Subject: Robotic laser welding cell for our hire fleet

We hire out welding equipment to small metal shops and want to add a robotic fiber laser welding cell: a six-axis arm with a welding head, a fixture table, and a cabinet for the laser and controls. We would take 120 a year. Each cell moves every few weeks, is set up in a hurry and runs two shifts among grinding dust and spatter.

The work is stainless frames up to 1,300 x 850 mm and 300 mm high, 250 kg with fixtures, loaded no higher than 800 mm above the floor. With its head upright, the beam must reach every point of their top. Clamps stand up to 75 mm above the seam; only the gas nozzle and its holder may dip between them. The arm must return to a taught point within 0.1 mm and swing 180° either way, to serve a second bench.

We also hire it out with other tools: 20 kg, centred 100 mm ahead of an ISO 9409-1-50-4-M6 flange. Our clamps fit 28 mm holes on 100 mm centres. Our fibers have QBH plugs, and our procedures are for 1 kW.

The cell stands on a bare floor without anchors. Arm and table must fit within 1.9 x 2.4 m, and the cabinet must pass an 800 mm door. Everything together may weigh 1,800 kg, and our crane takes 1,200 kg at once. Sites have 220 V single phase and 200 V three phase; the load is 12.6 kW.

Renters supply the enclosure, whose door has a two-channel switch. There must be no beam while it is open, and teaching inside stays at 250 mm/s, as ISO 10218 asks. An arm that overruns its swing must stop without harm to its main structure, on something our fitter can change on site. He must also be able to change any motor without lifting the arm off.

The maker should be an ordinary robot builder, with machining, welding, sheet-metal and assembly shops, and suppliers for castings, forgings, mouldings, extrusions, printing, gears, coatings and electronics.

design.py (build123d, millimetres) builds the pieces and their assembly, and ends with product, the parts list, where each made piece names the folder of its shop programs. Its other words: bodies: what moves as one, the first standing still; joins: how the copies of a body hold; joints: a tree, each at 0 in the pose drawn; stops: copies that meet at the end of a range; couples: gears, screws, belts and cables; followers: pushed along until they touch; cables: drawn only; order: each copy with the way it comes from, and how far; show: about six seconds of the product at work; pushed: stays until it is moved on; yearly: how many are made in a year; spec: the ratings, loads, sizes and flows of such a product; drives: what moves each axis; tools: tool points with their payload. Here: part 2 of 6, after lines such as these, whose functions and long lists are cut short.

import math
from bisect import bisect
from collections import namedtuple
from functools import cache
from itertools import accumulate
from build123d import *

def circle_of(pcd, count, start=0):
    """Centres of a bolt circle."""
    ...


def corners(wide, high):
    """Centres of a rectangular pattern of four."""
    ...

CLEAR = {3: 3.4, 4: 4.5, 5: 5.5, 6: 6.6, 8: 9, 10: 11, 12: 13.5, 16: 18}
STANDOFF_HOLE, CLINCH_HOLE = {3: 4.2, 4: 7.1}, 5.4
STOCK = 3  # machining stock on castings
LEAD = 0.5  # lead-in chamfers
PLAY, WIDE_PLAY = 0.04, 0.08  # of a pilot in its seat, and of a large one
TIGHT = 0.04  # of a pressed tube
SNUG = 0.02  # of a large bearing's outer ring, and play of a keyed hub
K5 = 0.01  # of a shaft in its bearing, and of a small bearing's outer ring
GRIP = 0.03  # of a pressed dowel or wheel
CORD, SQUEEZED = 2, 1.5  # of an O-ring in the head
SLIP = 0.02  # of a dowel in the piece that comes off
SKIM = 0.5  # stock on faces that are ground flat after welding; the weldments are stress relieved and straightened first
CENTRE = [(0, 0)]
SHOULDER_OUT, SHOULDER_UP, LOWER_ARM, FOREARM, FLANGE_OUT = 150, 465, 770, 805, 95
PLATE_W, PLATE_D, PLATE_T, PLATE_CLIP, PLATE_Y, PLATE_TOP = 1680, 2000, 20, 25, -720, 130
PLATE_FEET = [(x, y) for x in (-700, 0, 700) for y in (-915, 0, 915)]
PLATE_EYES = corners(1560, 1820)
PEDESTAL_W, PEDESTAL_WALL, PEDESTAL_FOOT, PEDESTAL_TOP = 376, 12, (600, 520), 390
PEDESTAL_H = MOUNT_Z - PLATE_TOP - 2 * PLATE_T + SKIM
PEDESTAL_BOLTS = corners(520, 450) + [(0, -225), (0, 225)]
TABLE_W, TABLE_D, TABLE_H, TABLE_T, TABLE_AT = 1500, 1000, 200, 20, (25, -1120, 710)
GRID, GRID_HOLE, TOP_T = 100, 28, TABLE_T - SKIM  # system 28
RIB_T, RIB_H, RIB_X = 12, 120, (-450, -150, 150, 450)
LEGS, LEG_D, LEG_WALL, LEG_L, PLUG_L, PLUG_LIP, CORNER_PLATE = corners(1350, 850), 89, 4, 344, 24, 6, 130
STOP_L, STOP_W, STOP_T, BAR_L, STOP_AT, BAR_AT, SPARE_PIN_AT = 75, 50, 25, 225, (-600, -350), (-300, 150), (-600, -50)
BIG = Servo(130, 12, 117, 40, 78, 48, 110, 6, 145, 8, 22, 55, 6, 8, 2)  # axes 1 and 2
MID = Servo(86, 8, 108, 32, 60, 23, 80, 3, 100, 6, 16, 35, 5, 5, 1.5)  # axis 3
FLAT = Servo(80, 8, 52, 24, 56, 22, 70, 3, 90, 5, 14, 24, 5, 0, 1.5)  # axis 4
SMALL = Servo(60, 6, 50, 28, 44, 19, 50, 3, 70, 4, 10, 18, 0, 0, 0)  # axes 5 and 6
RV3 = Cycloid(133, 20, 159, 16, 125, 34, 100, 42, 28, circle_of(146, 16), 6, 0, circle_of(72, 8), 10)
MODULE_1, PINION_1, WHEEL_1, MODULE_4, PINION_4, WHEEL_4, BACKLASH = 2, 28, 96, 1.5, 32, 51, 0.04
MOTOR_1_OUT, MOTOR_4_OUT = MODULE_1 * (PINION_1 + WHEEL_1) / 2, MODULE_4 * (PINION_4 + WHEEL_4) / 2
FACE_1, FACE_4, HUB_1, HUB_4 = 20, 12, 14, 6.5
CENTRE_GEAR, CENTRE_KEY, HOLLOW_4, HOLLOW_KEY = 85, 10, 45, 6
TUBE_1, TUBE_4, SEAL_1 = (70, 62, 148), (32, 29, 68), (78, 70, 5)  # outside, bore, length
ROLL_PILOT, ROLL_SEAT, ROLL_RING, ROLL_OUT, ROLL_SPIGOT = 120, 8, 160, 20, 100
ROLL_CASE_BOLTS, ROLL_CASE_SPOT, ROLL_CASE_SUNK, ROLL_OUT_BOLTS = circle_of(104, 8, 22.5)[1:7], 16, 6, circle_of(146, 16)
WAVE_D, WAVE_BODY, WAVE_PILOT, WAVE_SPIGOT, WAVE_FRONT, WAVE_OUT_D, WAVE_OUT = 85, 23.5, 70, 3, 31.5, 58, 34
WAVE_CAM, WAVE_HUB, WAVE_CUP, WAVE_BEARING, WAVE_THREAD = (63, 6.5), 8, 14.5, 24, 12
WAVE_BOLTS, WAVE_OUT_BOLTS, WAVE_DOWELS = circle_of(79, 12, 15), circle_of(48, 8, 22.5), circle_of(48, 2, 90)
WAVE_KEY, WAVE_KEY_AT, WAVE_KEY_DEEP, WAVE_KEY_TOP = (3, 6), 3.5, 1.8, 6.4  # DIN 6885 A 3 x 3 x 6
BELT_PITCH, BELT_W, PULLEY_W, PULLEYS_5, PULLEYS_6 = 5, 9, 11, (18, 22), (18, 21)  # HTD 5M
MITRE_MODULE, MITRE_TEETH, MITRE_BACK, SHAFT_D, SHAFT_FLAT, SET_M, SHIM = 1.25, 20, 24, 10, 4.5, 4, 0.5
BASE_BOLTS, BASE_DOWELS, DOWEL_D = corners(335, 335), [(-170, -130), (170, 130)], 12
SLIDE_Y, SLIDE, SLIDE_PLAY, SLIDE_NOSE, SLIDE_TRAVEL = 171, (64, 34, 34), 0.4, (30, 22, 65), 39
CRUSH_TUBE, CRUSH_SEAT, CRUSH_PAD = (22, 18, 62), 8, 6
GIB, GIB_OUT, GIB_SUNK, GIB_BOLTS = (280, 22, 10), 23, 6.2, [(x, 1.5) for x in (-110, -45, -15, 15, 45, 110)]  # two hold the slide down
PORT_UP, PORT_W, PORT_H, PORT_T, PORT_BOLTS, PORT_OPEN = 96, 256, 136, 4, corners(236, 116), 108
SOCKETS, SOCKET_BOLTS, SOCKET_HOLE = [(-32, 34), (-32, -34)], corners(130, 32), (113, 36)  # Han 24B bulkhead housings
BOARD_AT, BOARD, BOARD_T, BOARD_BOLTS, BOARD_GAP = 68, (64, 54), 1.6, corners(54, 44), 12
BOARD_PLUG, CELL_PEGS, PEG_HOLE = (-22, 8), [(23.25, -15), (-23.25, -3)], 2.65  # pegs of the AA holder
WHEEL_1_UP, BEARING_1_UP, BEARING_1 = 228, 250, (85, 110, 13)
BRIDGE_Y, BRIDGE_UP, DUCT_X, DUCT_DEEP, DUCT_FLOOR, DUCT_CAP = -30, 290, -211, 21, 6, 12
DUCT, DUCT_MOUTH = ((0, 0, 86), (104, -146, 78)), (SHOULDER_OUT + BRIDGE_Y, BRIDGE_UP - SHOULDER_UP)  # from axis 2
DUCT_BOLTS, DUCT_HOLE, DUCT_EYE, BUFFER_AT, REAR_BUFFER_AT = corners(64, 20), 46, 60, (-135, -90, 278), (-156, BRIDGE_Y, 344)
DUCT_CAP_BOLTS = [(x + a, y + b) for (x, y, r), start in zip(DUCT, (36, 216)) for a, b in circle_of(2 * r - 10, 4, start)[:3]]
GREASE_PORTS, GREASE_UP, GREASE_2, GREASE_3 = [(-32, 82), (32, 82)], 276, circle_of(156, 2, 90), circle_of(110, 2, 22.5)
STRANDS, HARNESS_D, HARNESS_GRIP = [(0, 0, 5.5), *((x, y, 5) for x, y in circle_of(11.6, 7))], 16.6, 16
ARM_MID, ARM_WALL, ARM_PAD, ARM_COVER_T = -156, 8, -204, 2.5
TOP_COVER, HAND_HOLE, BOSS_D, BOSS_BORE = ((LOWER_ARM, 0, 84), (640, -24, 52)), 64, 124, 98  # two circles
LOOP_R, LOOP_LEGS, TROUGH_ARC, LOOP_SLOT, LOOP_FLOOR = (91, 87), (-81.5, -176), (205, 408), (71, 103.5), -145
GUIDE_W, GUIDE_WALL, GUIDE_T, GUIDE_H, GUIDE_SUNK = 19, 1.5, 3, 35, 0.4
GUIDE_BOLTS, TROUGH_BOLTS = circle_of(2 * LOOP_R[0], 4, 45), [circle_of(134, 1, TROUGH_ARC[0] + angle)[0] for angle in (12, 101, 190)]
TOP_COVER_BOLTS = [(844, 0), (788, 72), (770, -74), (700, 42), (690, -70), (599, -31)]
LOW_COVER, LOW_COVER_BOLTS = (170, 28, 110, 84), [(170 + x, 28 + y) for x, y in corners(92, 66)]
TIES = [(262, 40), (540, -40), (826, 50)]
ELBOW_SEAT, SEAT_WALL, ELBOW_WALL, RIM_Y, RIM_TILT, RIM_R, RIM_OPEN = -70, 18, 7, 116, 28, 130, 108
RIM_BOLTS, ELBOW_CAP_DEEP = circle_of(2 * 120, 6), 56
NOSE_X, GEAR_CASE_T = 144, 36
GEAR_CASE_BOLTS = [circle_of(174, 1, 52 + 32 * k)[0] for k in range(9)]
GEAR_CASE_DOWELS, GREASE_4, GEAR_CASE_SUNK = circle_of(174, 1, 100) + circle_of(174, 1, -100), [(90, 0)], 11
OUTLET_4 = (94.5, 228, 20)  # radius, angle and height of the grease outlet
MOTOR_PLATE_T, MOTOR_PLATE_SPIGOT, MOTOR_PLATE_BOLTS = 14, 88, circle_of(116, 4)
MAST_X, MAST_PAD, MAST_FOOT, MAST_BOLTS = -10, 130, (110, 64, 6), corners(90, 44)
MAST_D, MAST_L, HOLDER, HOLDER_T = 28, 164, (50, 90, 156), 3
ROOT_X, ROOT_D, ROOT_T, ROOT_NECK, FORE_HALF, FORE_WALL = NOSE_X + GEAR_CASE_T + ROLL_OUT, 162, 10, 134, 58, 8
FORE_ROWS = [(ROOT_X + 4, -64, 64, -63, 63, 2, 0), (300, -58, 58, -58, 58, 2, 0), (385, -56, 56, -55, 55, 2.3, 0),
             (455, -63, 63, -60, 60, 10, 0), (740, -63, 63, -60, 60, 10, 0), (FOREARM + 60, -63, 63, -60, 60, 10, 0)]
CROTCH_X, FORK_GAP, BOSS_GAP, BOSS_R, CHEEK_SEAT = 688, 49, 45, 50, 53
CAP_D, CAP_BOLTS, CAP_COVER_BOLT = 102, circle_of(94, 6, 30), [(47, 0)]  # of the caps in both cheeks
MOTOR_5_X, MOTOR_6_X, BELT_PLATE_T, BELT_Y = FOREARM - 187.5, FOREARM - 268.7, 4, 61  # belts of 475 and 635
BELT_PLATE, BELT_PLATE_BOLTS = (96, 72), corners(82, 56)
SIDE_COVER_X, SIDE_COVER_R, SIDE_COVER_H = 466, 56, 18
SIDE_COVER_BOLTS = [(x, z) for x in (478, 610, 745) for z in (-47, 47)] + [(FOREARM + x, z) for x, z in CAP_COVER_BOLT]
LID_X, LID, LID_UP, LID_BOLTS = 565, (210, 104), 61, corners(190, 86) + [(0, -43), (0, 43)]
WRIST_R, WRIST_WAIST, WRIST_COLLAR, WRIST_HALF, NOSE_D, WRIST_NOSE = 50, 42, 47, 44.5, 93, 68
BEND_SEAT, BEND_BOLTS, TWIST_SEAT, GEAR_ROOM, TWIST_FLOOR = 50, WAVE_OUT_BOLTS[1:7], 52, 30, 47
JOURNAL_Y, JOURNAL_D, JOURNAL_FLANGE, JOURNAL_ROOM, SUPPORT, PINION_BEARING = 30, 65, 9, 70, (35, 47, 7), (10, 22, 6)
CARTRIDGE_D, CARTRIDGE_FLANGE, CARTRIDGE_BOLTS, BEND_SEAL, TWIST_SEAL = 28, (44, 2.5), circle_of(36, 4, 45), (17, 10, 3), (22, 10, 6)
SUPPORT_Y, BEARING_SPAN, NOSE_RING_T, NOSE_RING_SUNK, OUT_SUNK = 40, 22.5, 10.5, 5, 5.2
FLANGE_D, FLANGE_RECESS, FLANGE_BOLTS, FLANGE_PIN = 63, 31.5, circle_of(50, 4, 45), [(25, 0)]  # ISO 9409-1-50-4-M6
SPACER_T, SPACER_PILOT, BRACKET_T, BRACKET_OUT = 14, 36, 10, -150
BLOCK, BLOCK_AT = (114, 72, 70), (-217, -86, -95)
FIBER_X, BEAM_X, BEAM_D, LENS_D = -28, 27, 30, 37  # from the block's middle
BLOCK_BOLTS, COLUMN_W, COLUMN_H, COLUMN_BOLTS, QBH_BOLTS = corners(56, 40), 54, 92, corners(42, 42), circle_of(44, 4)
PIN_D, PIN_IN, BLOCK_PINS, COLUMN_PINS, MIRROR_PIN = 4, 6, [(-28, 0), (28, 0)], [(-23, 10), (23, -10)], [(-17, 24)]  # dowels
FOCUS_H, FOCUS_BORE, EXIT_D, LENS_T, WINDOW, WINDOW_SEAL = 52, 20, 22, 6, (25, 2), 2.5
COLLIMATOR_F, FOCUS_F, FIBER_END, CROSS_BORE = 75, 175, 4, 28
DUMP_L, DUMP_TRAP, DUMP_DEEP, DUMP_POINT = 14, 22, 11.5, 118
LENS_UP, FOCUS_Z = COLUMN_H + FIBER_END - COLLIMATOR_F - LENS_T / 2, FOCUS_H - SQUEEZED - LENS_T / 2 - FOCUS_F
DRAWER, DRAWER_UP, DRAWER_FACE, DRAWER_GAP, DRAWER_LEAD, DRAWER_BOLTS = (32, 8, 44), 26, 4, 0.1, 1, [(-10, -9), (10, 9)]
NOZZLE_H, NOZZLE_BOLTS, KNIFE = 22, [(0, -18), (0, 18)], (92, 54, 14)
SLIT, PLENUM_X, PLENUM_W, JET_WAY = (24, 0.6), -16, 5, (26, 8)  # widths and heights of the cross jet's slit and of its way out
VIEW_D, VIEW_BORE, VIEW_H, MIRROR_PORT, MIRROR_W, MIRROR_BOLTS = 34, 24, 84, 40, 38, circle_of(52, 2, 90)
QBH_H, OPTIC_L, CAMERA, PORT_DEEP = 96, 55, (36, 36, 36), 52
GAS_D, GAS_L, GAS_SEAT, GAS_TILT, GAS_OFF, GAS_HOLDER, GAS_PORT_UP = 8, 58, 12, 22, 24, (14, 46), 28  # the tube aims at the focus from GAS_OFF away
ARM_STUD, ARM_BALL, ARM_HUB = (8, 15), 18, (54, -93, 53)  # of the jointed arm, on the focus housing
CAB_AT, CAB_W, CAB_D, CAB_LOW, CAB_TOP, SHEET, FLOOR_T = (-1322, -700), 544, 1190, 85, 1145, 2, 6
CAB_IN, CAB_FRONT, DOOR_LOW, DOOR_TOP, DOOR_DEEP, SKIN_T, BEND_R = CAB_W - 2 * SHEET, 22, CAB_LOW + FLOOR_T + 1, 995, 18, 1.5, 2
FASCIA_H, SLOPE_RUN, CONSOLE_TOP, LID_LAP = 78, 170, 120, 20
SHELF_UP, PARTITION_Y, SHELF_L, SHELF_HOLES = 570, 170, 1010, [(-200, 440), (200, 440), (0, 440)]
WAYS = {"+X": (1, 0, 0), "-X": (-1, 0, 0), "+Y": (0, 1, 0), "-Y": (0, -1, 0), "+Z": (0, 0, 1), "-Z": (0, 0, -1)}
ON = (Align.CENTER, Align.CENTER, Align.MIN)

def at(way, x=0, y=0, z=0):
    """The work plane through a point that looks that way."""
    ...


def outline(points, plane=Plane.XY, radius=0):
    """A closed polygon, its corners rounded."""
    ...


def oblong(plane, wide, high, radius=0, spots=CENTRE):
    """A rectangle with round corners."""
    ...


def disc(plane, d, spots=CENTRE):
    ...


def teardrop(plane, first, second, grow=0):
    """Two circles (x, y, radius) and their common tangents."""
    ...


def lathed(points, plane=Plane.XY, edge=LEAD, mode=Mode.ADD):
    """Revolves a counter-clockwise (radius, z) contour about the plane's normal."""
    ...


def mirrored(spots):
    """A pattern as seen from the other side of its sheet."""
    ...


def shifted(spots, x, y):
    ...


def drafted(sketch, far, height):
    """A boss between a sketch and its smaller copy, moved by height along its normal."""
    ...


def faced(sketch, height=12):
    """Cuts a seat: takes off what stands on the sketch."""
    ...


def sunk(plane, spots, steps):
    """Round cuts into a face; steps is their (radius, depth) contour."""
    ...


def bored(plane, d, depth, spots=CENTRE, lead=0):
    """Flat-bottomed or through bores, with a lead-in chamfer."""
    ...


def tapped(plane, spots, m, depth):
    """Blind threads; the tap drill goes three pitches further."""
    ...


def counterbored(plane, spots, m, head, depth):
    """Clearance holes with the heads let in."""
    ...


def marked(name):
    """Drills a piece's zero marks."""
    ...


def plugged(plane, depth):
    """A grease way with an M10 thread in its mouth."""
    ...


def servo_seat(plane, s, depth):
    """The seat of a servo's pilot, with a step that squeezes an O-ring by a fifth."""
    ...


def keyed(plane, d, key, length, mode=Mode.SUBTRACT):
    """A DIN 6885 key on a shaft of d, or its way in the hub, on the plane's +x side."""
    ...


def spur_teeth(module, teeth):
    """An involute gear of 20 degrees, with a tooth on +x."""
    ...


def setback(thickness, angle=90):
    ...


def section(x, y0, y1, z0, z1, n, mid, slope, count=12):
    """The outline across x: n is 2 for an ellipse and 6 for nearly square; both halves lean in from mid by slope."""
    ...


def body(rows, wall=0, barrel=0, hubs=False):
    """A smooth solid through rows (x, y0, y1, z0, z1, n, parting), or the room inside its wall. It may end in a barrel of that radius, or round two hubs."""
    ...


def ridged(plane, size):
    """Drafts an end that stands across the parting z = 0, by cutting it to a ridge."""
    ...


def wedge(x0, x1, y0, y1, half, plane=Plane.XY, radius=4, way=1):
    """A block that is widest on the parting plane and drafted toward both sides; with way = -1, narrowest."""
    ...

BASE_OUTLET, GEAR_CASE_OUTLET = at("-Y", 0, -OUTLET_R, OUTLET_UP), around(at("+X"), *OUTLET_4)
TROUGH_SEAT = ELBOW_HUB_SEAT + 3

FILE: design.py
@cache
def gear_case_skin():
    with BuildPart() as skin:
        loft([Face(section(x, -y0, y1, -z, z, n, 0, 0)) for x, y0, y1, z, n in ((-STOCK, 98, 134, 99, 2.1), (GEAR_CASE_T + STOCK, 93, 118, 94, 2.1))], ruled=True)
    return skin.part


def make_gear_case():
    with BuildPart() as case:
        add(gear_case_skin())
        back, front, motor = at("-X"), at("+X", GEAR_CASE_T), at("-X", 0, MOTOR_4_OUT)
        faced(oblong(back, 300, 220))
        faced(oblong(front, 300, 220))
        bored(front, ROLL_PILOT + PLAY, ROLL_SEAT, lead=LEAD)
        bored(front, 81, GEAR_CASE_T - 9)
        bored(back, TUBE_4[0], 9, lead=LEAD)
        servo_seat(motor, FLAT, FLAT.spigot + 1)
        bored(motor, 54, FLAT.reach + 2)
        tapped(motor, circle_of(FLAT.pcd, 4, 45), FLAT.screw, 9.5)
        bored(back, CLEAR[6], GEAR_CASE_T - ROLL_SEAT, ROLL_CASE_BOLTS)
        bored(back, ROLL_CASE_SPOT, ROLL_CASE_SUNK, ROLL_CASE_BOLTS)
        counterbored(front, GEAR_CASE_BOLTS, 5, GEAR_CASE_SUNK, GEAR_CASE_T)
        bored(back, 6 + SLIP, 8, GEAR_CASE_DOWELS, LEAD)
        tapped(front, GREASE_4, 10, 10)
        plugged(GEAR_CASE_OUTLET, OUTLET_4[0] - 38)
        marked("Gear case")
    return case.part


@cache
def fork_gap():
    with BuildPart() as gap:
        add(wedge(CROTCH_X, FOREARM + 120, -FORK_GAP, FORK_GAP, 70, radius=30, way=-1))
        for way in ("+Y", "-Y"):
            lathed([(0, BOSS_GAP), (BOSS_R, BOSS_GAP + 1.5), (BOSS_R + 7, BOSS_GAP + 5), (BOSS_R + 7, 70), (0, 70)], at(way, FOREARM), edge=0, mode=Mode.SUBTRACT)
    return gap.part


@cache
def forearm_flange():
    with BuildPart() as flange:
        lathed([(0, -6), (ROOT_D / 2, -6), (ROOT_D / 2, ROOT_T + 6), (0, ROOT_T + 6)], at("+X", ROOT_X), edge=0)
        ridged(at("-X", ROOT_X - STOCK - 1), 90)
        ridged(at("+X", ROOT_X + ROOT_T + STOCK + 1), 90)
    return flange.part


@cache
def forearm_skin():
    with BuildPart() as skin:
        add(body(FORE_ROWS, barrel=60))
        add(forearm_flange())
        pad = at("+Z", LID_X, 0, 40)
        drafted(oblong(pad, LID[0] + 10, LID[1] + 10, 14), oblong(pad, LID[0] + 4, LID[1] + 4, 11), LID_UP + STOCK - 40)
        add(fork_gap(), mode=Mode.SUBTRACT)
    return skin.part


@cache
def forearm_prints():
    with BuildPart() as prints:
        lathed([(0, -52), (44, -50), (44, 40), (0, 40)], at("+X", ROOT_X), edge=0)
        window = at("+Z", LID_X, 0, 30)
        drafted(oblong(window, LID[0] - 36, LID[1] - 44, 12), oblong(window, LID[0] - 42, LID[1] - 50, 9), 65)
        half = [(WAVE_D / 2 - STOCK, CHEEK_SEAT + STOCK), (CAP_D / 2 - STOCK, CHEEK_SEAT + STOCK), (CAP_D / 2 - STOCK, 92), (0, 94)]
        lathed(mirrored(half)[::-1] + half, at("+Y", FOREARM), edge=0)
    return prints.part


@cache
def forearm_room():
    with BuildPart() as room:
        rows = [(ROOT_X + 26, -53, 53, -53, 53, 2, 0), (300, -51, 51, -51, 51, 2, 0), (385, -48, 48, -48, 48, 2.3, 0), (455, -46, 46, -50, 50, 5, 0), (CROTCH_X - FORE_WALL, -46, 46, -50, 50, 5, 0)]
        add(body(rows))
        add(forearm_prints())
    return room.part


def make_forearm():
    with BuildPart() as forearm:
        add(forearm_skin())
        add(forearm_room(), mode=Mode.SUBTRACT)
        root = at("-X", ROOT_X)
        faced(disc(root, ROOT_D + 10))
        bored(root, ROLL_SPIGOT + PLAY, 4, lead=LEAD)
        bored(root, CLEAR[5], ROOT_T, ROLL_OUT_BOLTS)
        lathed([(ROOT_NECK / 2, 0), (90, 0), (90, 6), (ROOT_NECK / 2, 6)], at("+X", ROOT_X + ROOT_T), edge=0, mode=Mode.SUBTRACT)
        for way, sign, motor in (("+Y", 1, MOTOR_5_X), ("-Y", -1, MOTOR_6_X)):
            side = at(way, 0, sign * FORE_HALF)
            faced(oblong(side, 560, 140, spots=[(620, 0)]))
            bored(side, CAP_D + 0.5, FORE_HALF - CHEEK_SEAT, [(FOREARM, 0)])
            seat = at(way, FOREARM, sign * CHEEK_SEAT)
            bored(seat, WAVE_D + PLAY, 12, lead=LEAD)
            bored(seat, 4, 12, CAP_BOLTS)
            plate = at(way, motor, sign * (FORE_HALF - BELT_PLATE_T))
            faced(oblong(plate, BELT_PLATE[0] + 6, BELT_PLATE[1] + 2, 6.5))
            extrude(oblong(plate, SMALL.frame + 8, SMALL.frame + 4, 6.5), -16, mode=Mode.SUBTRACT)
            bored(plate, 4, 14, BELT_PLATE_BOLTS)
            tapped(side, SIDE_COVER_BOLTS[:-1], 3, 5)
        lid = at("+Z", LID_X, 0, LID_UP)
        faced(oblong(lid, LID[0] + 12, LID[1] + 12), 4)
        tapped(lid, LID_BOLTS, 4, 7)
        marked("Forearm")
    return forearm.part


BEND_OUT = BEND_SEAT - WAVE_OUT
# The steps in which reducer 5 and its screws turn, as (diameter, floor), and the grease plugs of the mitre gears
BEND_ROOM, WRIST_GREASE = [(WAVE_D + 1, BEND_SEAT - WAVE_BODY - 4), (WAVE_PILOT + 2, BEND_SEAT - WAVE_FRONT - 1)], [at(way, z=WAYS[way][2] * WRIST_WAIST) for way in ("+Z", "-Z")]


@cache
def wrist_skin():
    with BuildPart() as skin:
        side = WRIST_HALF + STOCK
        half = [(WRIST_WAIST, 11), (WRIST_R, 17), (WRIST_R, 28), (WRIST_COLLAR, 31.5), (WRIST_COLLAR, side + 1), (0, side + 1)]
        revolve(outline(mirrored(half)[::-1] + half, radius=3), Axis.Y)
        lathed([(0, 0), (30, 0), (NOSE_D / 2, 40), (NOSE_D / 2, WRIST_NOSE + 5), (0, WRIST_NOSE + 5)], at("+X"), edge=0)
        ridged(at("+Y", y=side), 60)
        ridged(at("-Y", y=-side), 60)
        ridged(at("+X", WRIST_NOSE + STOCK), 60)
    return skin.part


@cache
def wrist_room():
    with BuildPart() as room:
        left, throat, right, floor = JOURNAL_ROOM / 2 - STOCK, GEAR_ROOM / 2 - STOCK, BEND_ROOM[0][0] / 2 - STOCK, BEND_ROOM[0][1] + STOCK
        lathed([(0, -76), (left, -74), (left, -JOURNAL_Y - STOCK), (throat, -JOURNAL_Y - STOCK), (throat, floor), (right, floor), (right, 74), (0, 76)], at("+Y"), edge=0)
        throat, mouth = CARTRIDGE_D / 2 - STOCK, WAVE_D / 2 - STOCK
        lathed([(0, 0), (throat, 0), (throat, TWIST_SEAT + STOCK), (mouth, TWIST_SEAT + STOCK), (mouth, 98), (0, 100)], at("+X"), edge=0)
    return room.part


def make_wrist_body():
    with BuildPart() as wrist:
        add(wrist_skin())
        add(wrist_room(), mode=Mode.SUBTRACT)
        driven, free, nose = at("+Y", y=WRIST_HALF), at("-Y", y=-WRIST_HALF), at("+X", WRIST_NOSE)
        faced(disc(driven, 2 * BOSS_R + 11), 20)
        faced(disc(free, 2 * BOSS_R + 11), 20)
        for d, floor in BEND_ROOM:
            bored(driven, d, WRIST_HALF - floor)
        bored(at("+Y", y=BEND_ROOM[1][1]), WAVE_OUT_D + PLAY, BEND_ROOM[1][1] - BEND_OUT, lead=0.3)
        bored(free, JOURNAL_ROOM, WRIST_HALF - JOURNAL_Y)
        seat = at("+Y", y=BEND_OUT)
        bored(seat, GEAR_ROOM, BEND_OUT + JOURNAL_Y)
        bored(seat, CLEAR[5], BEND_OUT + JOURNAL_Y, BEND_BOLTS)
        bored(seat, 5 + SLIP, 6, WAVE_DOWELS)
        faced(disc(nose, NOSE_D + 10))
        bored(nose, WAVE_D + 0.4, WRIST_NOSE - TWIST_SEAT, lead=LEAD)
        seat, floor = at("+X", TWIST_SEAT), at("+X", TWIST_FLOOR)
        bored(seat, WAVE_PILOT + PLAY, TWIST_SEAT - TWIST_FLOOR, lead=0.3)
        tapped(seat, WAVE_BOLTS, 3, 6.8)
        bored(floor, CARTRIDGE_D + PLAY, TWIST_FLOOR - 4, lead=0.3)
        tapped(floor, CARTRIDGE_BOLTS, 3, 6.5)
        for port in WRIST_GREASE:
            plugged(port, WRIST_WAIST - 10)
        marked("Wrist body")
    return wrist.part


# ================================================================ arm: covers and fittings
def make_connector_plate():
    with BuildPart() as plate:
        extrude(oblong(Plane.XY, PORT_W, PORT_H, 10), PORT_T)
        top = at("+Z", z=PORT_T)
        bored(top, CLEAR[5], PORT_T, PORT_BOLTS)
        extrude(oblong(Plane.XY, *SOCKET_HOLE, 3, SOCKETS), PORT_T, mode=Mode.SUBTRACT)
        bored(top, 4, PORT_T, [p for socket in SOCKETS for p in shifted(SOCKET_BOLTS, *socket)])
        bored(top, STANDOFF_HOLE[3], PORT_T, shifted(BOARD_BOLTS, BOARD_AT, 0))
    return plate.part


SLIDE_ENDS = [at(way, WAYS[way][0] * SLIDE[0] / 2, 0, SLIDE[2] / 2) for way in ("-X", "+X")]


def make_stop_slide():
    with BuildPart() as slide:
        long, wide, high = SLIDE
        extrude(oblong(Plane.XY, long, wide - SLIDE_PLAY), high - SLIDE_PLAY)
        extrude(oblong(Plane.XY, *SLIDE_NOSE[:2], 3), SLIDE_NOSE[2])
        for end in SLIDE_ENDS:
            bored(end, CRUSH_TUBE[0] - 2 * TIGHT, CRUSH_SEAT, lead=LEAD)
    return slide.part


def make_crush_tube():
    with BuildPart() as tube:
        outside, bore, long = CRUSH_TUBE
        Cylinder(outside / 2, long, align=ON)
        Cylinder(bore / 2, long, align=ON, mode=Mode.SUBTRACT)
    return tube.part


def make_slide_gib():
    with BuildPart() as gib:
        extrude(oblong(Plane.XY, *GIB[:2], 3), GIB[2])
        counterbored(at("+Z", z=GIB[2]), GIB_BOLTS, 6, GIB_SUNK, GIB[2])
    return gib.part


def make_battery_board():
    with BuildPart() as board:
        extrude(oblong(Plane.XY, *BOARD), BOARD_T)
        bored(at("+Z", z=BOARD_T), 3.2, BOARD_T, BOARD_BOLTS)
        bored(at("+Z", z=BOARD_T), PEG_HOLE, BOARD_T, CELL_PEGS)
    return board.part


def make_duct():
    with BuildPart() as duct:
        extrude(teardrop(Plane.XY, *DUCT), -DUCT_DEEP)
        extrude(teardrop(Plane.XY.offset(-DUCT_FLOOR), *DUCT, -10), -DUCT_DEEP, mode=Mode.SUBTRACT)
        bored(Plane.XY, DUCT_EYE, DUCT_FLOOR)
        bored(Plane.XY, DUCT_HOLE, DUCT_FLOOR, [DUCT_MOUTH])
        bored(Plane.XY, CLEAR[6], DUCT_FLOOR, shifted(DUCT_BOLTS, *DUCT_MOUTH))
        tapped(at("-Z", z=-DUCT_DEEP), mirrored(DUCT_CAP_BOLTS), 4, 9)
    return duct.part


def make_duct_cover():
    with BuildPart() as cover:
        shape = mirrored(DUCT)
        loft([teardrop(Plane.XY.offset(z), *shape, -less) for z, less in ((0, 0), (7, 1), (DUCT_CAP - 1.5, 6), (DUCT_CAP, 16))], ruled=True)
        extrude(teardrop(Plane.XY, *shape, -11), DUCT_CAP - 4, mode=Mode.SUBTRACT)
        ribs = Plane.XY.offset(DUCT_CAP - 7)
        extrude(oblong(ribs, 500, 3, spots=[(0, 50 * k - 30) for k in range(5)]) & teardrop(ribs, *shape, -10), 3.5, dir=(0, 0, 1))
        counterbored(at("+Z", z=DUCT_CAP), mirrored(DUCT_CAP_BOLTS), 4, DUCT_CAP - 4, DUCT_CAP)
    return cover.part


def make_arm_top_cover():
    with BuildPart() as cover:
        extrude(teardrop(Plane.XY, *shifted_circles(TOP_COVER)), ARM_COVER_T)
        bored(at("+Z", z=ARM_COVER_T), CLEAR[4], ARM_COVER_T, shifted(TOP_COVER_BOLTS, -LOWER_ARM, 0))
        bored(at("+Z", z=ARM_COVER_T), CLEAR[5], ARM_COVER_T, shifted(TIES[2:], -LOWER_ARM, 0))
    return cover.part


def shifted_circles(circles):
    return [(x - LOWER_ARM, y, r) for x, y, r in circles]


def make_arm_low_cover():
    with BuildPart() as cover:
        x, y, long, wide = LOW_COVER
        extrude(oblong(Plane.XY, long, wide, 14), ARM_COVER_T)
        bored(at("+Z", z=ARM_COVER_T), CLEAR[4], ARM_COVER_T, shifted(LOW_COVER_BOLTS, -x, -y))
    return cover.part


def make_harness_ring():
    """It lies on the elbow round reducer 3, open toward the lower arm; the harness comes in through its floor at +x."""
    with BuildPart() as ring:
        inner, outer = LOOP_R[0] - GUIDE_W / 2, LOOP_R[0] + GUIDE_W / 2
        lathed([(inner - GUIDE_WALL, 0), (outer + GUIDE_WALL, 0), (outer + GUIDE_WALL, GUIDE_H), (outer + 0.8, GUIDE_H), (outer, GUIDE_H - 4), (outer, GUIDE_T),
                (inner, GUIDE_T), (inner, GUIDE_H - 4), (inner - 0.8, GUIDE_H), (inner - GUIDE_WALL, GUIDE_H)], edge=0)
        revolve(oblong(Plane.XZ.rotated((0, 0, -22)), GUIDE_W, 2 * GUIDE_T, spots=[(LOOP_R[0], 0)]), Axis.Z, 37, mode=Mode.SUBTRACT)
        sunk(at("+Z", z=GUIDE_T), GUIDE_BOLTS, [(3.36, 0), (3.36, GUIDE_SUNK), (CLEAR[3] / 2, GUIDE_SUNK + 3.36 - CLEAR[3] / 2), (CLEAR[3] / 2, GUIDE_T)])
    return ring.part

def make_harness_trough():
    """It hangs by its flange in the lower arm's slot, and lines it down to the loop's lower leg."""
    with BuildPart() as trough:
        top, floor, half, start = TROUGH_SEAT + GUIDE_T, LOOP_LEGS[1] - HARNESS_D / 2 - 0.2, GUIDE_W / 2, Plane.XZ.rotated((0, 0, TROUGH_ARC[0]))

        def channel(more):
            side = [(half + more, floor + 6 - 0.4 * more), (half - 6 + 0.4 * more, floor - more)]
            return [(LOOP_R[0] - half - more, top), *((LOOP_R[1] - r, z) for r, z in side), *((LOOP_R[1] + r, z) for r, z in side[::-1]), (LOOP_R[0] + half + more, top)]

        flange = [(RV3.nose_d / 2 + 1, TROUGH_SEAT), (LOOP_R[0], TROUGH_SEAT), (LOOP_R[0], top), (RV3.nose_d / 2 + 1, top)]
        revolve(outline(channel(GUIDE_WALL), start) + outline(flange, start) - outline(channel(0), start), Axis.Z, TROUGH_ARC[1] - TROUGH_ARC[0])
        bored(at("+Z", z=top), CLEAR[4], GUIDE_T, TROUGH_BOLTS)
    return trough.part


def make_elbow_cover():
    with BuildPart() as cover:
        deep = ELBOW_CAP_DEEP
        with BuildSketch(Plane.XZ):
            with BuildLine():
                Line((RIM_OPEN + 2, 0), (RIM_R, 0))
                Spline((RIM_R, 0), (RIM_R - 14, 0.55 * deep), (0.6 * RIM_R, 0.9 * deep), (0, deep), tangents=[(0, 1), (-1, 0)])
                Line((0, deep), (0, deep - 4))
                Spline((0, deep - 4), (0.6 * RIM_R, 0.9 * deep - 4.5), (RIM_OPEN + 2, 0.55 * deep - 2), tangents=[(1, 0), (1, -1)])
                Line((RIM_OPEN + 2, 0.55 * deep - 2), (RIM_OPEN + 2, 0))
            make_face()
        revolve(axis=Axis.Z)
        counterbored(at("+Z", z=deep), RIM_BOLTS, 5, deep - 8, deep)
    return cover.part


def side_cover_outline(z, less):
    with BuildSketch(Plane.XY.offset(z)) as sketch:
        long = FOREARM - SIDE_COVER_X - less
        with Locations((-long / 2, 0)):
            Rectangle(long, 2 * (SIDE_COVER_R - less))
        fillet(sketch.vertices().group_by(Axis.X)[0], 18 - less)
        Circle(SIDE_COVER_R - less)
    return sketch.sketch


def make_side_cover():
    with BuildPart() as cover:
        spots = shifted(SIDE_COVER_BOLTS, -FOREARM, 0)
        extrude(side_cover_outline(0, 0), SIDE_COVER_H)
        fillet(cover.faces().sort_by(Axis.Z)[-1].edges(), 6)
        hollow = offset(side_cover_outline(0, 4 + 3.1) - disc(Plane.XY, 11 + 2 * 3.1, spots), 3.1, mode=Mode.PRIVATE)  # round inside corners
        extrude(hollow, SIDE_COVER_H - 2.5, dir=(0, 0, 1), mode=Mode.SUBTRACT)
        counterbored(at("+Z", z=SIDE_COVER_H), spots, 3, SIDE_COVER_H - 4, SIDE_COVER_H)
    return cover.part


def make_forearm_lid():
    with BuildPart() as lid:
        extrude(oblong(Plane.XY, *LID, 10), ARM_COVER_T)
        bored(at("+Z", z=ARM_COVER_T), CLEAR[4], ARM_COVER_T, LID_BOLTS)
    return lid.part


def make_mast_foot():
    with BuildPart() as foot:
        extrude(oblong(Plane.XY, *MAST_FOOT[:2], 8), MAST_FOOT[2])
        bored(at("+Z", z=MAST_FOOT[2]), CLEAR[6], MAST_FOOT[2], MAST_BOLTS + CENTRE)  # the middle one vents the tube
    return foot.part


def make_mast_tube():
    with BuildPart() as tube:
        Cylinder(MAST_D / 2, MAST_L, align=ON)
        Cylinder(MAST_D / 2 - 2, MAST_L, align=ON, mode=Mode.SUBTRACT)
    return tube.part


def make_bundle_holder():
    with BuildPart() as holder:
        wide, high, long = HOLDER
        extrude(oblong(Plane.XY, wide, high, 2 * HOLDER_T), long)
        extrude(oblong(Plane.XY, wide - 2 * HOLDER_T, high - 2 * HOLDER_T, HOLDER_T), long, mode=Mode.SUBTRACT)
    return holder.part


# ================================================================ arm: drive parts
def gear_blank(module, teeth, face, bore, hub=0, long=0):
    tip = module * (teeth + 2) / 2
    return [(bore / 2, 0), (tip, 0), (tip, face), *[(hub / 2, face), (hub / 2, long)] * bool(hub), (bore / 2, long or face)]


def gear(contour, module, teeth, key):
    """Adds a keyed spur gear, cut from its turned blank."""
    lathed(contour)
    extrude(spur_teeth(module, teeth), contour[-1][1], dir=(0, 0, 1), mode=Mode.INTERSECT)
    keyed(Plane.XY, 2 * contour[0][0], key, contour[-1][1])


PINION_1_BLANK = gear_blank(MODULE_1, PINION_1, FACE_1 + 2, BIG.shaft, 42, FACE_1 + 2 + HUB_1)
WHEEL_1_BLANK = gear_blank(MODULE_1, WHEEL_1, FACE_1, CENTRE_GEAR - GRIP, 95, BEARING_1_UP - WHEEL_1_UP)
PINION_4_BLANK = gear_blank(MODULE_4, PINION_4, FACE_4 + 2, FLAT.shaft, 26, FACE_4 + 2 + HUB_4)
WHEEL_4_BLANK = gear_blank(MODULE_4, WHEEL_4, FACE_4, HOLLOW_4 - GRIP)
PINION_1_SCREW, PINION_4_SCREW = FACE_1 + 2 + HUB_1 / 2, FACE_4 + 4.5


def make_pinion_1():
    with BuildPart() as pinion:
        gear(PINION_1_BLANK, MODULE_1, PINION_1, BIG.key)
        bored(at("-X", -22, 0, PINION_1_SCREW), 6, 14)
    return pinion.part


def make_wheel_1():
    with BuildPart() as wheel:
        gear(WHEEL_1_BLANK, MODULE_1, WHEEL_1, CENTRE_KEY)
    return wheel.part


def make_pinion_4():
    with BuildPart() as pinion:
        gear(PINION_4_BLANK, MODULE_4, PINION_4, FLAT.key)
        bored(at("-X", -14, 0, PINION_4_SCREW), SET_M, 9)
    return pinion.part


def make_wheel_4():
    with BuildPart() as wheel:
        gear(WHEEL_4_BLANK, MODULE_4, WHEEL_4, HOLLOW_KEY)
    return wheel.part


def sleeve(outside, bore, long):
    return [(bore / 2, 0), (outside / 2, 0), (outside / 2, long), (bore / 2, long)]


TUBE_1_CONTOUR, TUBE_4_CONTOUR = sleeve(TUBE_1[0] + 2 * TIGHT, *TUBE_1[1:]), sleeve(TUBE_4[0] + TIGHT, *TUBE_4[1:])


def make_turret_tube():
    with BuildPart() as tube:
        lathed(TUBE_1_CONTOUR)
    return tube.part


def make_roll_tube():
    with BuildPart() as tube:
        lathed(TUBE_4_CONTOUR)
    return tube.part


MOTOR_PLATE = [((MID.pilot + PLAY) / 2, 0.8 * MID.cord), (MID.pilot / 2 + 1.3 * MID.cord, 0.8 * MID.cord), (MID.pilot / 2 + 1.3 * MID.cord, 0),
               (RV3.pilot / 2 - 0.5, 0), (RV3.pilot / 2 - 0.5, MOTOR_PLATE_T), ((MOTOR_PLATE_SPIGOT - PLAY) / 2, MOTOR_PLATE_T),
               ((MOTOR_PLATE_SPIGOT - PLAY) / 2, MOTOR_PLATE_T + 2), ((MID.pilot + PLAY) / 2, MOTOR_PLATE_T + 2)]


def make_elbow_motor_plate():
    with BuildPart() as plate:
        lathed(MOTOR_PLATE)
        bored(at("-Z"), CLEAR[5], MOTOR_PLATE_T, MOTOR_PLATE_BOLTS)
        bored(at("-Z"), MID.screw, MOTOR_PLATE_T, circle_of(MID.pcd, 4, 45))
        bored(at("+Z", z=MOTOR_PLATE_T), 10, MOTOR_PLATE_T, GREASE_3)
    return plate.part


def make_belt_plate():
    with BuildPart() as plate:
        extrude(oblong(Plane.XY, *BELT_PLATE, 7), BELT_PLATE_T)
        top = at("+Z", z=BELT_PLATE_T)
        bored(top, SMALL.pilot + 0.4, BELT_PLATE_T)
        bored(top, CLEAR[4], BELT_PLATE_T, circle_of(SMALL.pcd, 4, 45))
        with BuildSketch():
            with Locations(*BELT_PLATE_BOLTS):
                SlotCenterToCenter(4, CLEAR[4])  # for tensioning the belt
        extrude(amount=BELT_PLATE_T, mode=Mode.SUBTRACT)
    return plate.part


# Each shaft of the wrist runs in two sealed ball bearings, located both ways. Shims set the mitre gears' cones, and a screw in the shaft's end clamps gear or wave generator to them.
RACE, RACE_W, SHAFT_R, COLLAR_R = (PINION_BEARING[1] - K5) / 2, PINION_BEARING[2], (SHAFT_D + K5) / 2, 6.5
MITRE_SEAT, MITRE_TIP, END_THREAD = MITRE_BACK + SHIM, 11, 9.5
# Journal and cross shaft: z from the wrist's left seat outward.
JOURNAL_IN, JOURNAL_SEAT = MITRE_SEAT - JOURNAL_Y, SUPPORT_Y - JOURNAL_Y
JOURNAL_OUT, SUPPORT_R = JOURNAL_IN + BEARING_SPAN + RACE_W, (SUPPORT[0] + K5) / 2
JOURNAL = [(RACE, JOURNAL_IN), ((GEAR_ROOM - PLAY) / 2, JOURNAL_IN), ((GEAR_ROOM - PLAY) / 2, 0), (JOURNAL_D / 2, 0), (JOURNAL_D / 2, JOURNAL_FLANGE), (18.5, JOURNAL_FLANGE),
           (18.5, JOURNAL_SEAT), (SUPPORT_R, JOURNAL_SEAT), (SUPPORT_R, JOURNAL_SEAT + SUPPORT[2]), (17, JOURNAL_SEAT + SUPPORT[2] + 2), (17, JOURNAL_OUT + TWIST_SEAL[2]),
           (RACE, JOURNAL_OUT + TWIST_SEAL[2]), (RACE, JOURNAL_OUT - RACE_W), (RACE - 1.5, JOURNAL_OUT - RACE_W), (RACE - 1.5, JOURNAL_IN + RACE_W), (RACE, JOURNAL_IN + RACE_W)]
# Shafts: the z of one end, of the collar's two shoulders, and of the other end; the bend and twist shafts from their reducer's seat.
CROSS_SHAFT = (MITRE_TIP - JOURNAL_Y, JOURNAL_IN + RACE_W, JOURNAL_OUT - RACE_W, BELT_Y + PULLEY_W - JOURNAL_Y)
BEND_SHAFT = (BEND_SEAT - BELT_Y - PULLEY_W, WAVE_HUB, WAVE_BEARING, WAVE_BEARING + RACE_W)
TWIST_SHAFT = (MITRE_TIP - TWIST_SEAT, MITRE_SEAT + RACE_W - TWIST_SEAT, -SHIM - RACE_W, WAVE_HUB - 0.5)
# Gear cartridge: z from the floor behind reducer 6.
CARTRIDGE_IN, CARTRIDGE_OUT, CARTRIDGE_R = MITRE_SEAT - TWIST_FLOOR, TWIST_SEAT - SHIM - TWIST_FLOOR, CARTRIDGE_D / 2
CARTRIDGE = [(RACE, CARTRIDGE_IN), (CARTRIDGE_R, CARTRIDGE_IN), (CARTRIDGE_R, 0), (CARTRIDGE_FLANGE[0] / 2, 0), (CARTRIDGE_FLANGE[0] / 2, CARTRIDGE_FLANGE[1]),
             (CARTRIDGE_R, CARTRIDGE_FLANGE[1]), (CARTRIDGE_R, CARTRIDGE_OUT), (RACE, CARTRIDGE_OUT), (RACE, CARTRIDGE_OUT - RACE_W), (RACE - 1.5, CARTRIDGE_OUT - RACE_W),
             (RACE - 1.5, CARTRIDGE_IN + RACE_W), (RACE, CARTRIDGE_IN + RACE_W)]
# Bearing cap and input cap: z from the cheek's seat outward.
CAP_T, CAP_IN, INPUT_IN = FORE_HALF - CHEEK_SEAT, SUPPORT_Y - CHEEK_SEAT, BEND_SEAT - CHEEK_SEAT
CAP_RIM, CAP_R, INPUT_RACE, INPUT_OUT = [(CAP_D / 2, 0), (CAP_D / 2, CAP_T)], (WAVE_D + PLAY - WIDE_PLAY) / 2, INPUT_IN + SHIM, BELT_Y - CHEEK_SEAT - 0.5
INPUT_R, INPUT_BOSS = WAVE_D / 2 - 0.2, 30  # the reducer centres in the cheek, and the input cap on the reducer
BEARING_CAP = [((SUPPORT[1] - SNUG) / 2, CAP_IN), (30, CAP_IN), (30, CAP_IN + SUPPORT[2]), (CAP_R, CAP_IN + SUPPORT[2]), (CAP_R, 0), *CAP_RIM, (22, CAP_T),
               (22, CAP_IN + SUPPORT[2]), ((SUPPORT[1] - SNUG) / 2, CAP_IN + SUPPORT[2])]
INPUT_CAP = [(BEND_SEAL[0] / 2, INPUT_RACE), (20, INPUT_RACE), (20, INPUT_IN), (INPUT_R, INPUT_IN), (INPUT_R, 0), *CAP_RIM, (13, CAP_T),
             (13, INPUT_OUT), (BEND_SEAL[0] / 2, INPUT_OUT)]
NOSE_RING = [((WAVE_PILOT + 0.2) / 2, 0), (NOSE_D / 2, 0), (NOSE_D / 2, NOSE_RING_T), ((WAVE_PILOT + 0.2) / 2, NOSE_RING_T)]
# Tool flange: z from the reducer's output face.
FLANGE_T = FLANGE_OUT - TWIST_SEAT - WAVE_OUT
TOOL_FLANGE = [(FLANGE_RECESS / 2, 0), ((WAVE_OUT_D + PLAY) / 2, 0), ((WAVE_OUT_D + PLAY) / 2, -2), (FLANGE_D / 2, -2), (FLANGE_D / 2, FLANGE_T), (FLANGE_RECESS / 2, FLANGE_T)]


def make_journal():
    with BuildPart() as journal:
        lathed(JOURNAL, edge=0.3)
        counterbored(at("+Z", z=JOURNAL_FLANGE), BEND_BOLTS, 5, OUT_SUNK, JOURNAL_FLANGE)
    return journal.part


def shaft_contour(start, low, high, end, r=SHAFT_R):
    return [(0, start), (r, start), (r, low), (COLLAR_R, low), (COLLAR_R, high), (r, high), (r, end), (0, end)]


def shaft_flat(low, high):
    """The flat that a set screw bears on."""
    extrude(oblong(at("+Z", z=low), 4, SHAFT_D, spots=[(SHAFT_FLAT + 2, 0)]), high - low, mode=Mode.SUBTRACT)


KEY_FLOOR = at("+X", SHAFT_D / 2 - WAVE_KEY_DEEP, 0, WAVE_KEY_AT)


def key_outline():
    with BuildSketch(KEY_FLOOR) as sketch:
        SlotOverall(*WAVE_KEY[::-1], rotation=90)
    return sketch.sketch


def make_cross_shaft():
    with BuildPart() as shaft:
        start, _, _, end = CROSS_SHAFT
        lathed(shaft_contour(*CROSS_SHAFT), edge=0.3)
        shaft_flat(start, JOURNAL_IN - 1)
        shaft_flat(end - PULLEY_W, end)
        tapped(at("-Z", z=start), CENTRE, 4, END_THREAD)
    return shaft.part


def make_bend_shaft():
    with BuildPart() as shaft:
        lathed(shaft_contour(*BEND_SHAFT), edge=0.3)
        shaft_flat(BEND_SHAFT[0], BEND_SHAFT[0] + PULLEY_W)
        extrude(key_outline(), WAVE_KEY[0], mode=Mode.SUBTRACT)
    return shaft.part


def make_twist_shaft():
    with BuildPart() as shaft:
        start, _, _, end = TWIST_SHAFT
        lathed(shaft_contour(*TWIST_SHAFT), edge=0.3)
        shaft_flat(start, MITRE_SEAT - TWIST_SEAT - 1)
        extrude(key_outline(), WAVE_KEY[0], mode=Mode.SUBTRACT)
        tapped(at("-Z", z=start), CENTRE, 4, END_THREAD)
        tapped(at("+Z", z=end), CENTRE, 4, END_THREAD)
    return shaft.part


def make_gear_cartridge():
    with BuildPart() as cartridge:
        lathed(CARTRIDGE, edge=0.3)
        bored(at("+Z", z=CARTRIDGE_FLANGE[1]), CLEAR[3], CARTRIDGE_FLANGE[1], CARTRIDGE_BOLTS)
    return cartridge.part


def cap_holes():
    bored(at("+Z", z=CAP_T), CLEAR[4], CAP_T, CAP_BOLTS)
    bored(at("+Z", z=CAP_T), 3, CAP_T, CAP_COVER_BOLT)


def make_bearing_cap():
    with BuildPart() as cap:
        lathed(BEARING_CAP)
        cap_holes()
    return cap.part


def make_input_cap():
    with BuildPart() as cap:
        lathed(INPUT_CAP, edge=0.3)
        bored(at("-Z", z=INPUT_RACE), 2 * RACE, RACE_W, lead=0.3)
        lathed(sleeve(WAVE_PILOT + PLAY, INPUT_BOSS, WAVE_SPIGOT), at("-Z"), edge=0, mode=Mode.SUBTRACT)  # takes the reducer's spigot
        bored(at("+Z", z=CAP_T), 3, CAP_T - INPUT_IN, WAVE_BOLTS)
        cap_holes()
    return cap.part


def make_nose_ring():
    with BuildPart() as ring:
        lathed(NOSE_RING)
        counterbored(at("+Z", z=NOSE_RING_T), WAVE_BOLTS, 3, NOSE_RING_SUNK, NOSE_RING_T)
        marked("Nose ring")
    return ring.part


def make_tool_flange():
    with BuildPart() as flange:
        lathed(TOOL_FLANGE)
        face = at("+Z", z=FLANGE_T)
        counterbored(face, WAVE_OUT_BOLTS, 5, OUT_SUNK, FLANGE_T)
        bored(face, 5 + SLIP, FLANGE_T, WAVE_DOWELS)
        bored(face, 6, FLANGE_T, FLANGE_BOLTS)
        bored(face, 6 + SLIP, FLANGE_T, FLANGE_PIN)
        marked("Tool flange")
    return flange.part


# ================================================================ welding head
SPACER = [(15, -3), (SPACER_PILOT / 2, -3), (SPACER_PILOT / 2, 0), (35, 0), (35, SPACER_T + 2), ((FLANGE_D + PLAY) / 2, SPACER_T + 2), ((FLANGE_D + PLAY) / 2, SPACER_T), (15, SPACER_T)]
BRACKET_Y, BRACKET_H = (-124, -10), -BLOCK_AT[2] - SPACER_T


def make_spacer():
    with BuildPart() as spacer:
        lathed(SPACER)
        bored(at("-Z"), CLEAR[6], SPACER_T, FLANGE_BOLTS)
        bored(at("+Z", z=SPACER_T), 6 - GRIP, SPACER_T, FLANGE_PIN)
    return spacer.part


def make_bracket_arm():
    with BuildPart() as arm:
        extrude(outline([(-30, -35), (35, -35), (35, 35), (-30, 35), (BRACKET_OUT, BRACKET_Y[1]), (BRACKET_OUT, BRACKET_Y[0] + 14)]), BRACKET_T)
        fillet(arm.edges().filter_by(Axis.Z).group_by(Axis.X)[-1], 24)
        bored(at("+Z", z=BRACKET_T), CLEAR[6], BRACKET_T, FLANGE_BOLTS)
        bored(at("+Z", z=BRACKET_T), SPACER_PILOT + PLAY, BRACKET_T)
        bored(at("+Z", z=BRACKET_T), 6 + SLIP, BRACKET_T, FLANGE_PIN)
    return arm.part


def make_bracket_upright():
    with BuildPart() as upright:
        extrude(oblong(Plane.XY, BRACKET_Y[1] - BRACKET_Y[0], BRACKET_H, 3, [(sum(BRACKET_Y) / 2 - BLOCK_AT[1], (BRACKET_H - BLOCK[2]) / 2)]), BRACKET_T)
        bored(at("+Z", z=BRACKET_T), CLEAR[5], BRACKET_T, BLOCK_BOLTS)
        bored(at("+Z", z=BRACKET_T), PIN_D + SLIP, BRACKET_T, BLOCK_PINS)
    return upright.part


def make_bracket_gusset():
    with BuildPart() as gusset:
        extrude(outline([(8, 0), (74, 0), (74, -4), (4, -56), (0, -56), (0, -8)]), BRACKET_T)
    return gusset.part


BLOCK_DOWELS = [(at("+Z", FIBER_X, 0, BLOCK[2]), COLUMN_PINS), (at("-Z", BEAM_X), mirrored(COLUMN_PINS)), (at("+X", BLOCK[0] / 2, 0, BLOCK[2] / 2), BLOCK_PINS),
                *((at("+Y", x, BLOCK[1] / 2, BLOCK[2] / 2), MIRROR_PIN) for x in (FIBER_X, BEAM_X))]


def make_mirror_block():
    with BuildPart() as block:
        long, wide, high = BLOCK
        extrude(oblong(Plane.XY, long, wide, 3), high)
        top, end, rear = at("+Z", z=high), at("+X", long / 2, 0, high / 2), at("+Y", 0, wide / 2, high / 2)
        bored(top, BEAM_D - 2, high - 14, [(FIBER_X, 0)])
        bored(top, BEAM_D, 9, [(BEAM_X, 0)], LEAD)
        bored(top, BEAM_D - 2, high, [(BEAM_X, 0)])
        bored(end, CROSS_BORE, long / 2 - FIBER_X, lead=LEAD)
        bored(rear, MIRROR_PORT + PLAY, PORT_DEEP, [(FIBER_X, 0), (BEAM_X, 0)], LEAD)
        tapped(rear, shifted(MIRROR_BOLTS, FIBER_X, 0) + shifted(MIRROR_BOLTS, BEAM_X, 0), 3, 7)
        tapped(top, shifted(COLUMN_BOLTS, FIBER_X, 0), 4, 9.5)
        tapped(at("-Z"), shifted(COLUMN_BOLTS, BEAM_X, 0), 4, 9.5)
        tapped(end, BLOCK_BOLTS, 5, 11.5)
        for face, spots in BLOCK_DOWELS:
            bored(face, PIN_D - GRIP, PIN_IN, spots)
    return block.part


BEAM_DUMP = [(0, -DUMP_L), ((CROSS_BORE + TIGHT) / 2, -DUMP_L), ((CROSS_BORE + TIGHT) / 2, 0), (0, 0)]


def make_beam_dump():
    """It closes the cross bore and traps the 2 to 5 W that pass the dichroic mirror; its press fit gives the heat to the block, 3 K cooler."""
    with BuildPart() as dump:
        lathed(BEAM_DUMP)
        cone = DUMP_TRAP / 2 / math.tan(math.radians(DUMP_POINT / 2))
        lathed([(0, 0), (DUMP_TRAP / 2, 0), (DUMP_TRAP / 2, DUMP_DEEP - cone), (0, DUMP_DEEP)], at("+Z", z=-DUMP_L), edge=0, mode=Mode.SUBTRACT)
    return dump.part


def make_collimator_housing():
    with BuildPart() as housing:
        extrude(oblong(Plane.XY, COLUMN_W, COLUMN_W, 4), COLUMN_H)
        top = at("+Z", z=COLUMN_H)
        bored(top, LENS_D + 0.1, COLUMN_H - LENS_UP, lead=0.3)
        bored(top, BEAM_D, COLUMN_H)
        bored(at("-Z"), PIN_D + SLIP, PIN_IN, mirrored(COLUMN_PINS))
        counterbored(top, COLUMN_BOLTS, 4, COLUMN_H - 52, COLUMN_H)
        tapped(top, QBH_BOLTS, 3, 7)
    return housing.part


LENS_TUBE = sleeve(LENS_D + 0.05, BEAM_D + PLAY, COLUMN_H - LENS_UP - LENS_T - SQUEEZED)


def make_lens_tube():
    """The fiber socket presses it onto the collimating lens's O-ring."""
    with BuildPart() as tube:
        lathed(LENS_TUBE, edge=0.3)
    return tube.part


def drawer_slot(depth=0, more=0):
    return oblong(at("-X", depth - COLUMN_W / 2, 0, DRAWER_UP), DRAWER[0] + 2 * (DRAWER_GAP + more), DRAWER[1] + 2 * (DRAWER_GAP + more), DRAWER[1] / 2 + more)


def make_focus_housing():
    with BuildPart() as housing:
        extrude(oblong(Plane.XY, COLUMN_W, COLUMN_W, 4), FOCUS_H)
        top, low, side = at("+Z", z=FOCUS_H), at("-Z"), at("-X", -COLUMN_W / 2, 0, DRAWER_UP)
        bored(top, LENS_D + 0.1, LENS_T + SQUEEZED, lead=0.3)
        bored(top, BEAM_D, FOCUS_H - DRAWER_UP - 8)
        bored(top, FOCUS_BORE, FOCUS_H)
        bored(top, PIN_D + SLIP, PIN_IN, COLUMN_PINS)
        counterbored(low, COLUMN_BOLTS, 4, 5, FOCUS_H)
        tapped(low, NOZZLE_BOLTS, 4, 10.5)
        extrude(drawer_slot(), -DRAWER[2] - 0.5, mode=Mode.SUBTRACT)
        loft([drawer_slot(0, DRAWER_LEAD), drawer_slot(DRAWER_LEAD)], ruled=True, mode=Mode.SUBTRACT)  # eases the window's seal in
        tapped(side, DRAWER_BOLTS, 3, 7)
        tapped(at("-Y", 0, -COLUMN_W / 2), [ARM_STUD], 5, 8)
    return housing.part


def make_window_drawer():
    with BuildPart() as drawer:
        wide, high, long = DRAWER
        extrude(oblong(Plane.XY, 44, 26, 4), DRAWER_FACE)
        extrude(oblong(Plane.XY, wide, high, high / 2 - 0.1), -long)
        bored(at("+Z", z=DRAWER_FACE), CLEAR[3], DRAWER_FACE, DRAWER_BOLTS)
        seat = at("-Y", 0, -high / 2, -COLUMN_W / 2)
        bored(seat, WINDOW[0] + 0.1, WINDOW[1] + WINDOW_SEAL - DRAWER_GAP)
        bored(seat, FOCUS_BORE, high)
    return drawer.part


NOZZLE = [(EXIT_D / 2, 0), (24, 0), (24, NOZZLE_H - 8), (25, NOZZLE_H - 6), (25, NOZZLE_H), (EXIT_D / 2, NOZZLE_H)]
VIEW_TUBE = [((VIEW_BORE + PLAY) / 2, -8), (BEAM_D / 2 + GRIP, -8), (BEAM_D / 2 + GRIP, 0), (VIEW_D / 2, 0), (VIEW_D / 2, VIEW_H), ((VIEW_BORE + PLAY) / 2, VIEW_H)]


def make_nozzle_ring():
    with BuildPart() as ring:
        lathed(NOZZLE)
        bored(at("+Z", z=NOZZLE_H), CLEAR[4], NOZZLE_H, NOZZLE_BOLTS)
    return ring.part


def make_view_tube():
    with BuildPart() as tube:
        lathed(VIEW_TUBE)
        bored(at("+Y", 0, VIEW_D / 2, VIEW_H - 7), 3, 7)
    return tube.part


def make_air_knife():
    """The nozzle ring roofs its plenum and slit, from which a flat jet sweeps the whole beam hole."""
    with BuildPart() as knife:
        long, wide, high = KNIFE
        top, lip = at("+Z", z=high), -EXIT_D / 2 - 1
        extrude(oblong(Plane.XY, long, wide, 6), high)
        extrude(oblong(top, PLENUM_W, SLIT[0], 2, [(PLENUM_X, 0)]), -10, mode=Mode.SUBTRACT)
        extrude(oblong(top, 10, SLIT[0], spots=[(PLENUM_X + 5, 0)]), -SLIT[1], mode=Mode.SUBTRACT)
        extrude(oblong(top, long, JET_WAY[0], 2, [(lip + long / 2, 0)]), -JET_WAY[1], mode=Mode.SUBTRACT)
        bored(top, EXIT_D, high)
        bored(top, CLEAR[4], high, NOZZLE_BOLTS)
        sunk(at("-X", -long / 2, 0, high / 2), CENTRE, [(2.5, 0), (2.5, 6), (2.1, 6), (2.1, long / 2 + PLENUM_X - 1.5)])  # M5 port
    return knife.part


def make_nozzle_holder():
    with BuildPart() as holder:
        wide, long = GAS_HOLDER
        Box(wide, wide, long, align=ON)
        bored(at("-Z"), GAS_D - 2 * TIGHT, GAS_SEAT)
        bored(at("-Z"), 5, GAS_PORT_UP + 4)
        bored(at("+X", wide / 2, 0, GAS_PORT_UP), 5, wide / 2)
        tapped(at("+Z", z=long), CENTRE, 5, 8)
    return holder.part


def make_gas_tube():
    with BuildPart() as tube:
        Cylinder(GAS_D / 2, GAS_L, align=ON)
        Cylinder(GAS_D / 2 - 1, GAS_L, align=ON, mode=Mode.SUBTRACT)
    return tube.part


# ================================================================ plate, pedestal and table
def make_base_plate():
    with BuildPart() as plate:
        with BuildSketch() as sketch:
            Rectangle(PLATE_W, PLATE_D)
            chamfer(sketch.vertices(), PLATE_CLIP)
        extrude(amount=PLATE_T)
        top = at("+Z", z=PLATE_T)
        bored(top, 20, PLATE_T, PLATE_FEET)
        bored(top, 24, PLATE_T, PLATE_EYES)
        bored(top, 16, PLATE_T, shifted(PEDESTAL_BOLTS, 0, -PLATE_Y))
    return plate.part


def make_pedestal_foot():
    with BuildPart() as foot:
        extrude(oblong(Plane.XY, *PEDESTAL_FOOT, 6), PLATE_T)
        bored(at("+Z", z=PLATE_T), CLEAR[16], PLATE_T, PEDESTAL_BOLTS)
        bored(at("+Z", z=PLATE_T), 280, PLATE_T)
    return foot.part


def make_pedestal_wall():
    with BuildPart() as wall:
        Box(PEDESTAL_W - PEDESTAL_WALL, PEDESTAL_H, PEDESTAL_WALL, align=ON)
    return wall.part


def make_pedestal_top():
    with BuildPart() as top:
        extrude(oblong(Plane.XY, PEDESTAL_TOP, PEDESTAL_TOP, 10), PLATE_T - SKIM)
        face = at("+Z", z=PLATE_T - SKIM)
        bored(face, 16, PLATE_T, BASE_BOLTS)
        bored(face, DOWEL_D - GRIP, PLATE_T, BASE_DOWELS)
        bored(face, 200, PLATE_T)
    return top.part


def row_of(long, stagger=0):
    """Hole centres along an edge of that length."""
    return [GRID / 2 + stagger - long / 2 + k * GRID for k in range(long // GRID - bool(stagger))]


TOP_HOLES = [(x, y) for x in row_of(TABLE_W) for y in row_of(TABLE_D)]
SIDE_HOLES, END_HOLES = ([(x, y) for y in (-GRID / 2, 0, GRID / 2) for x in row_of(long, 0 if y else GRID / 2)] for long in (TABLE_W, TABLE_D))


def perforated(long, wide, holes):
    with BuildSketch() as sketch:
        Rectangle(long, wide)
        with Locations(*holes):
            Circle(GRID_HOLE / 2, mode=Mode.SUBTRACT)
    return sketch.sketch


def make_table_top():
    with BuildPart() as top:
        extrude(perforated(TABLE_W - 2 * TABLE_T, TABLE_D - 2 * TABLE_T, TOP_HOLES), TOP_T)
    return top.part


def make_table_side():
    with BuildPart() as side:
        extrude(perforated(TABLE_W, TABLE_H, SIDE_HOLES), TABLE_T)
    return side.part


def make_table_end():
    with BuildPart() as end:
        extrude(perforated(TABLE_D - 2 * TABLE_T, TABLE_H, END_HOLES), TABLE_T)
    return end.part


def make_table_rib():
    with BuildPart() as rib:
        half = TABLE_D / 2 - TABLE_T
        extrude(outline([(12 - half, 0), (half - 12, 0), (half, -12), (half, -60), (half - 120, -RIB_H), (120 - half, -RIB_H), (-half, -60), (-half, -12)]), RIB_T)
    return rib.part


LEG_IN = (TABLE_W / 2 - TABLE_T - LEGS[-1][0], TABLE_D / 2 - TABLE_T - LEGS[-1][1])


def make_corner_plate():
    with BuildPart() as plate:
        a, b, far = *LEG_IN, CORNER_PLATE / 2
        extrude(outline([(a, b - 12), (a - 12, b), (-far, b), (-far, -20), (-20, -far), (a, -far)]), TABLE_T)
        bored(at("+Z", z=TABLE_T), 20, TABLE_T)
    return plate.part


def make_leg_tube():
    with BuildPart() as tube:
        Cylinder(LEG_D / 2, LEG_L, align=ON)
        Cylinder(LEG_D / 2 - LEG_WALL, LEG_L, align=ON, mode=Mode.SUBTRACT)
    return tube.part


LEG_PLUG = [(10, 0), (LEG_D / 2, 0), (LEG_D / 2, PLUG_LIP), (LEG_D / 2 - LEG_WALL - 0.2, PLUG_LIP), (LEG_D / 2 - LEG_WALL - 0.2, PLUG_L), (10, PLUG_L)]


def make_leg_plug():
    with BuildPart() as plug:
        lathed(LEG_PLUG, edge=0)
    return plug.part

def make_table_stop():
    with BuildPart() as stop:
        near, far = -STOP_W / 2, STOP_L - STOP_W / 2
        extrude(outline([(near, 0), (far, 0), (far, STOP_L), (far - STOP_T, STOP_L), (far - STOP_T, STOP_T), (near, STOP_T)], Plane.XZ), STOP_W / 2, both=True)
        bored(at("+Z", z=STOP_T), GRID_HOLE, STOP_T)
        bored(at("+X", far, 0, STOP_L - STOP_W / 2), GRID_HOLE, STOP_T)
    return stop.part


def make_clamp_bar():
    with BuildPart() as bar:
        with BuildSketch():
            with Locations((STOP_W - BAR_L / 2, 0)):
                Rectangle(BAR_L, STOP_W)
            Circle(GRID_HOLE / 2, mode=Mode.SUBTRACT)
            with Locations((-GRID, 0)):
                SlotCenterToCenter(GRID, GRID_HOLE + 0.2, mode=Mode.SUBTRACT)
        extrude(amount=STOP_T)
    return bar.part


# ================================================================ laser cabinet
def unit_bolts(size, y):
    """The four feet of a unit that stands on a shelf."""
    return shifted(corners(size[0] + 24, size[1] - 80), 0, y)


SHELF_Y = (PARTITION_Y + SHEET + CAB_D - SHEET) / 2
LID_FRONT = SLOPE_RUN + CONSOLE_TOP - LID_LAP - setback(SKIN_T)
LID_Y, LID_L = (LID_FRONT + CAB_D + 4) / 2, CAB_D + 4 - LID_FRONT
DOOR_UP, DOOR_H = (DOOR_LOW + DOOR_TOP) / 2, DOOR_TOP - DOOR_LOW
